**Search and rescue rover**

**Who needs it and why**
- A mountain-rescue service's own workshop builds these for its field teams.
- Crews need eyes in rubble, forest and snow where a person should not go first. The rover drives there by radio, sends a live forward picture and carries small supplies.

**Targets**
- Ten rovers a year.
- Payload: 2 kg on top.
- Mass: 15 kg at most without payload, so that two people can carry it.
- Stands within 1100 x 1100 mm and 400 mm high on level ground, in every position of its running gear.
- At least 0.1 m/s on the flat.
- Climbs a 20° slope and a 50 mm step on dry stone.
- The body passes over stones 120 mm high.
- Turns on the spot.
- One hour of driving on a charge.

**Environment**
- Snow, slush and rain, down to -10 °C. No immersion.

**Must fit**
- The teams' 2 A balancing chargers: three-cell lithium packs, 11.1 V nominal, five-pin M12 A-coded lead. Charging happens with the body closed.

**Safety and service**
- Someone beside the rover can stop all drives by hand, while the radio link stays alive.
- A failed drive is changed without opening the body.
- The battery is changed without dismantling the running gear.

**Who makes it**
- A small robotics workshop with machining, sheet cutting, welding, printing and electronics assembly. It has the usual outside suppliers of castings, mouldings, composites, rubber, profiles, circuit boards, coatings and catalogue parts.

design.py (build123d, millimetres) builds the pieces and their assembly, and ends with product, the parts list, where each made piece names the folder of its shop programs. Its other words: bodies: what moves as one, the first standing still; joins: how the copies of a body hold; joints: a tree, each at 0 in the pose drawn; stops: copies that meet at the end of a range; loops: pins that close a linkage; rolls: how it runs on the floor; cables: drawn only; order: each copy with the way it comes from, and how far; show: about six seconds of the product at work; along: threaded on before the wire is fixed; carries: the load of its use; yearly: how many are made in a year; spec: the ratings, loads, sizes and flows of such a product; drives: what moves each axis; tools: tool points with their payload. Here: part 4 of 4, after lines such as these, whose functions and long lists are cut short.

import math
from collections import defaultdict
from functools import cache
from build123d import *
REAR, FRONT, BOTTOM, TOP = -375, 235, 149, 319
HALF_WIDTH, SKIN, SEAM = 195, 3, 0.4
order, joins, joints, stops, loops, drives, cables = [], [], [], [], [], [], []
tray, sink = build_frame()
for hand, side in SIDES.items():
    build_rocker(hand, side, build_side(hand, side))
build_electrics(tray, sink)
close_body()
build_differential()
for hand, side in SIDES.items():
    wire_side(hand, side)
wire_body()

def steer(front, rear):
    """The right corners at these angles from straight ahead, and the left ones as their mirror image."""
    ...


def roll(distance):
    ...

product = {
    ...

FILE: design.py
    # Battery rail: 11.1 V (12.6 V full), 15 A fuse, through the main switch (2 x 2.5 mm2).
    # Power leads: of the board's two XT60s, and of its two XT30s, one is male and one female, so each lead fits its own socket only.
    # Control rail: behind a 1.1 A resettable fuse; it feeds the Mega through a diode (0.2 A), the video transmitter (0.25 A, 2 x 0.25 mm2) and the relays' coils (0.14 A).
    # Drive rail: the battery rail behind a 16 A relay made for inrush (165 A), whose coil either stop button opens (2 x 0.25 mm2 to each): 4.8 A for the motors, 5 A for the converter (2 x 1 mm2).
    # Enabling: all relays' coils return through a transistor on the Mega's A13, and the drivers sleep until A12 is high. Both are pulled down, so at switch-on and reset the drives are dead and braked.
    # Servo rail: 6.8 V, 8 A from the converter (2 x 1 mm2), so either stop button cuts it too. Logic rail: 5 V, 0.1 A from the Mega; the servos' current monitors have a 5 V regulator of their own on the control rail.
    # Wheel motors: one plug-in driver each, good for 1.3 A and limited to 0.8 A, which spares the gears, speed and direction from D2 to D12 and D21 (D13, which the bootloader flashes, is free), by a two-core cable of 0.25 mm2 with a sealed plug on the leg.
    # Each driver's current goes to one of A2 to A7 and their fault outputs to D20: the Mega evens out the wheels' load, and lets go of one that is stalled for 3 s.
    # Braking: each motor hangs on a changeover relay beside the main one's coil. With the stop pressed, the switch off, the Mega in reset or the pack flat, it parts the motor from its driver and shorts it.
    # Steering servos: 0.65 A each at rated torque and 2 A at stall, with their own potentiometers, pulses from D14 to D17, by three cores of 0.25 mm2 with a sealed plug on the leg.
    # Each servo's current goes to one of A8 to A11 (1 V an ampere): over 0.7 A for 1 s the Mega stops the wheels and eases that servo back, and after 3 s it drops the relays.
    # Whatever the Mega does, each servo's resettable fuse holds 0.75 A and opens from 1.5 A.
    # Receiver: 5 V and serial data to D19 by three cores. Camera: 5 V and video from the transmitter by three cores. Battery voltage: a divider on A0.
    # Stop buttons: the board joins their two plugs in series, so a pulled plug stops the drives too. Dividers give the pair to D18 and the drive rail to A1, so that the Mega sees a stuck contact, and waits for a new command after the release.
    # Charging: 2 A from a balancing charger, by the capped M12 socket and five cores of 0.25 mm2. Its current runs through a 2.6 A resettable fuse, the pack's main leads and its protection board.
    # Balancing: the cells' own minus and both taps each reach the socket by a core and a 0.5 A resettable fuse of their own. None meets the board's ground, so nothing bridges the pack's protection.
    "cables": cables,
    "order": order,
    "tools": [{"on": "Roof-1", "at": [0, -HALF_WIDTH / 2, TOP + SKIN], "payload_kg": 2}],
    "carries": [{"on": ["Roof-1", "Lid-1", "Rear lid-1"], "newtons": 20}],
    "show": [
        {"move": steer(0, 0), "seconds": 1},
        {"move": roll(120), "seconds": 1.5},
        {"move": {**roll(220), "right rocker": -11, "right bogie": 11, "left bogie": -11}, "seconds": 1.2},
        {"move": {**roll(320), "right rocker": 6, "right bogie": -20, "left bogie": 6}, "seconds": 1.2},
        {"move": {**roll(400), "right rocker": 0, "right bogie": 0, "left bogie": 0}, "seconds": 1},
        {"move": steer(42, -54), "seconds": 1},
    ],
    "spec": {"grams": 11600, "volts": 11.1},
}
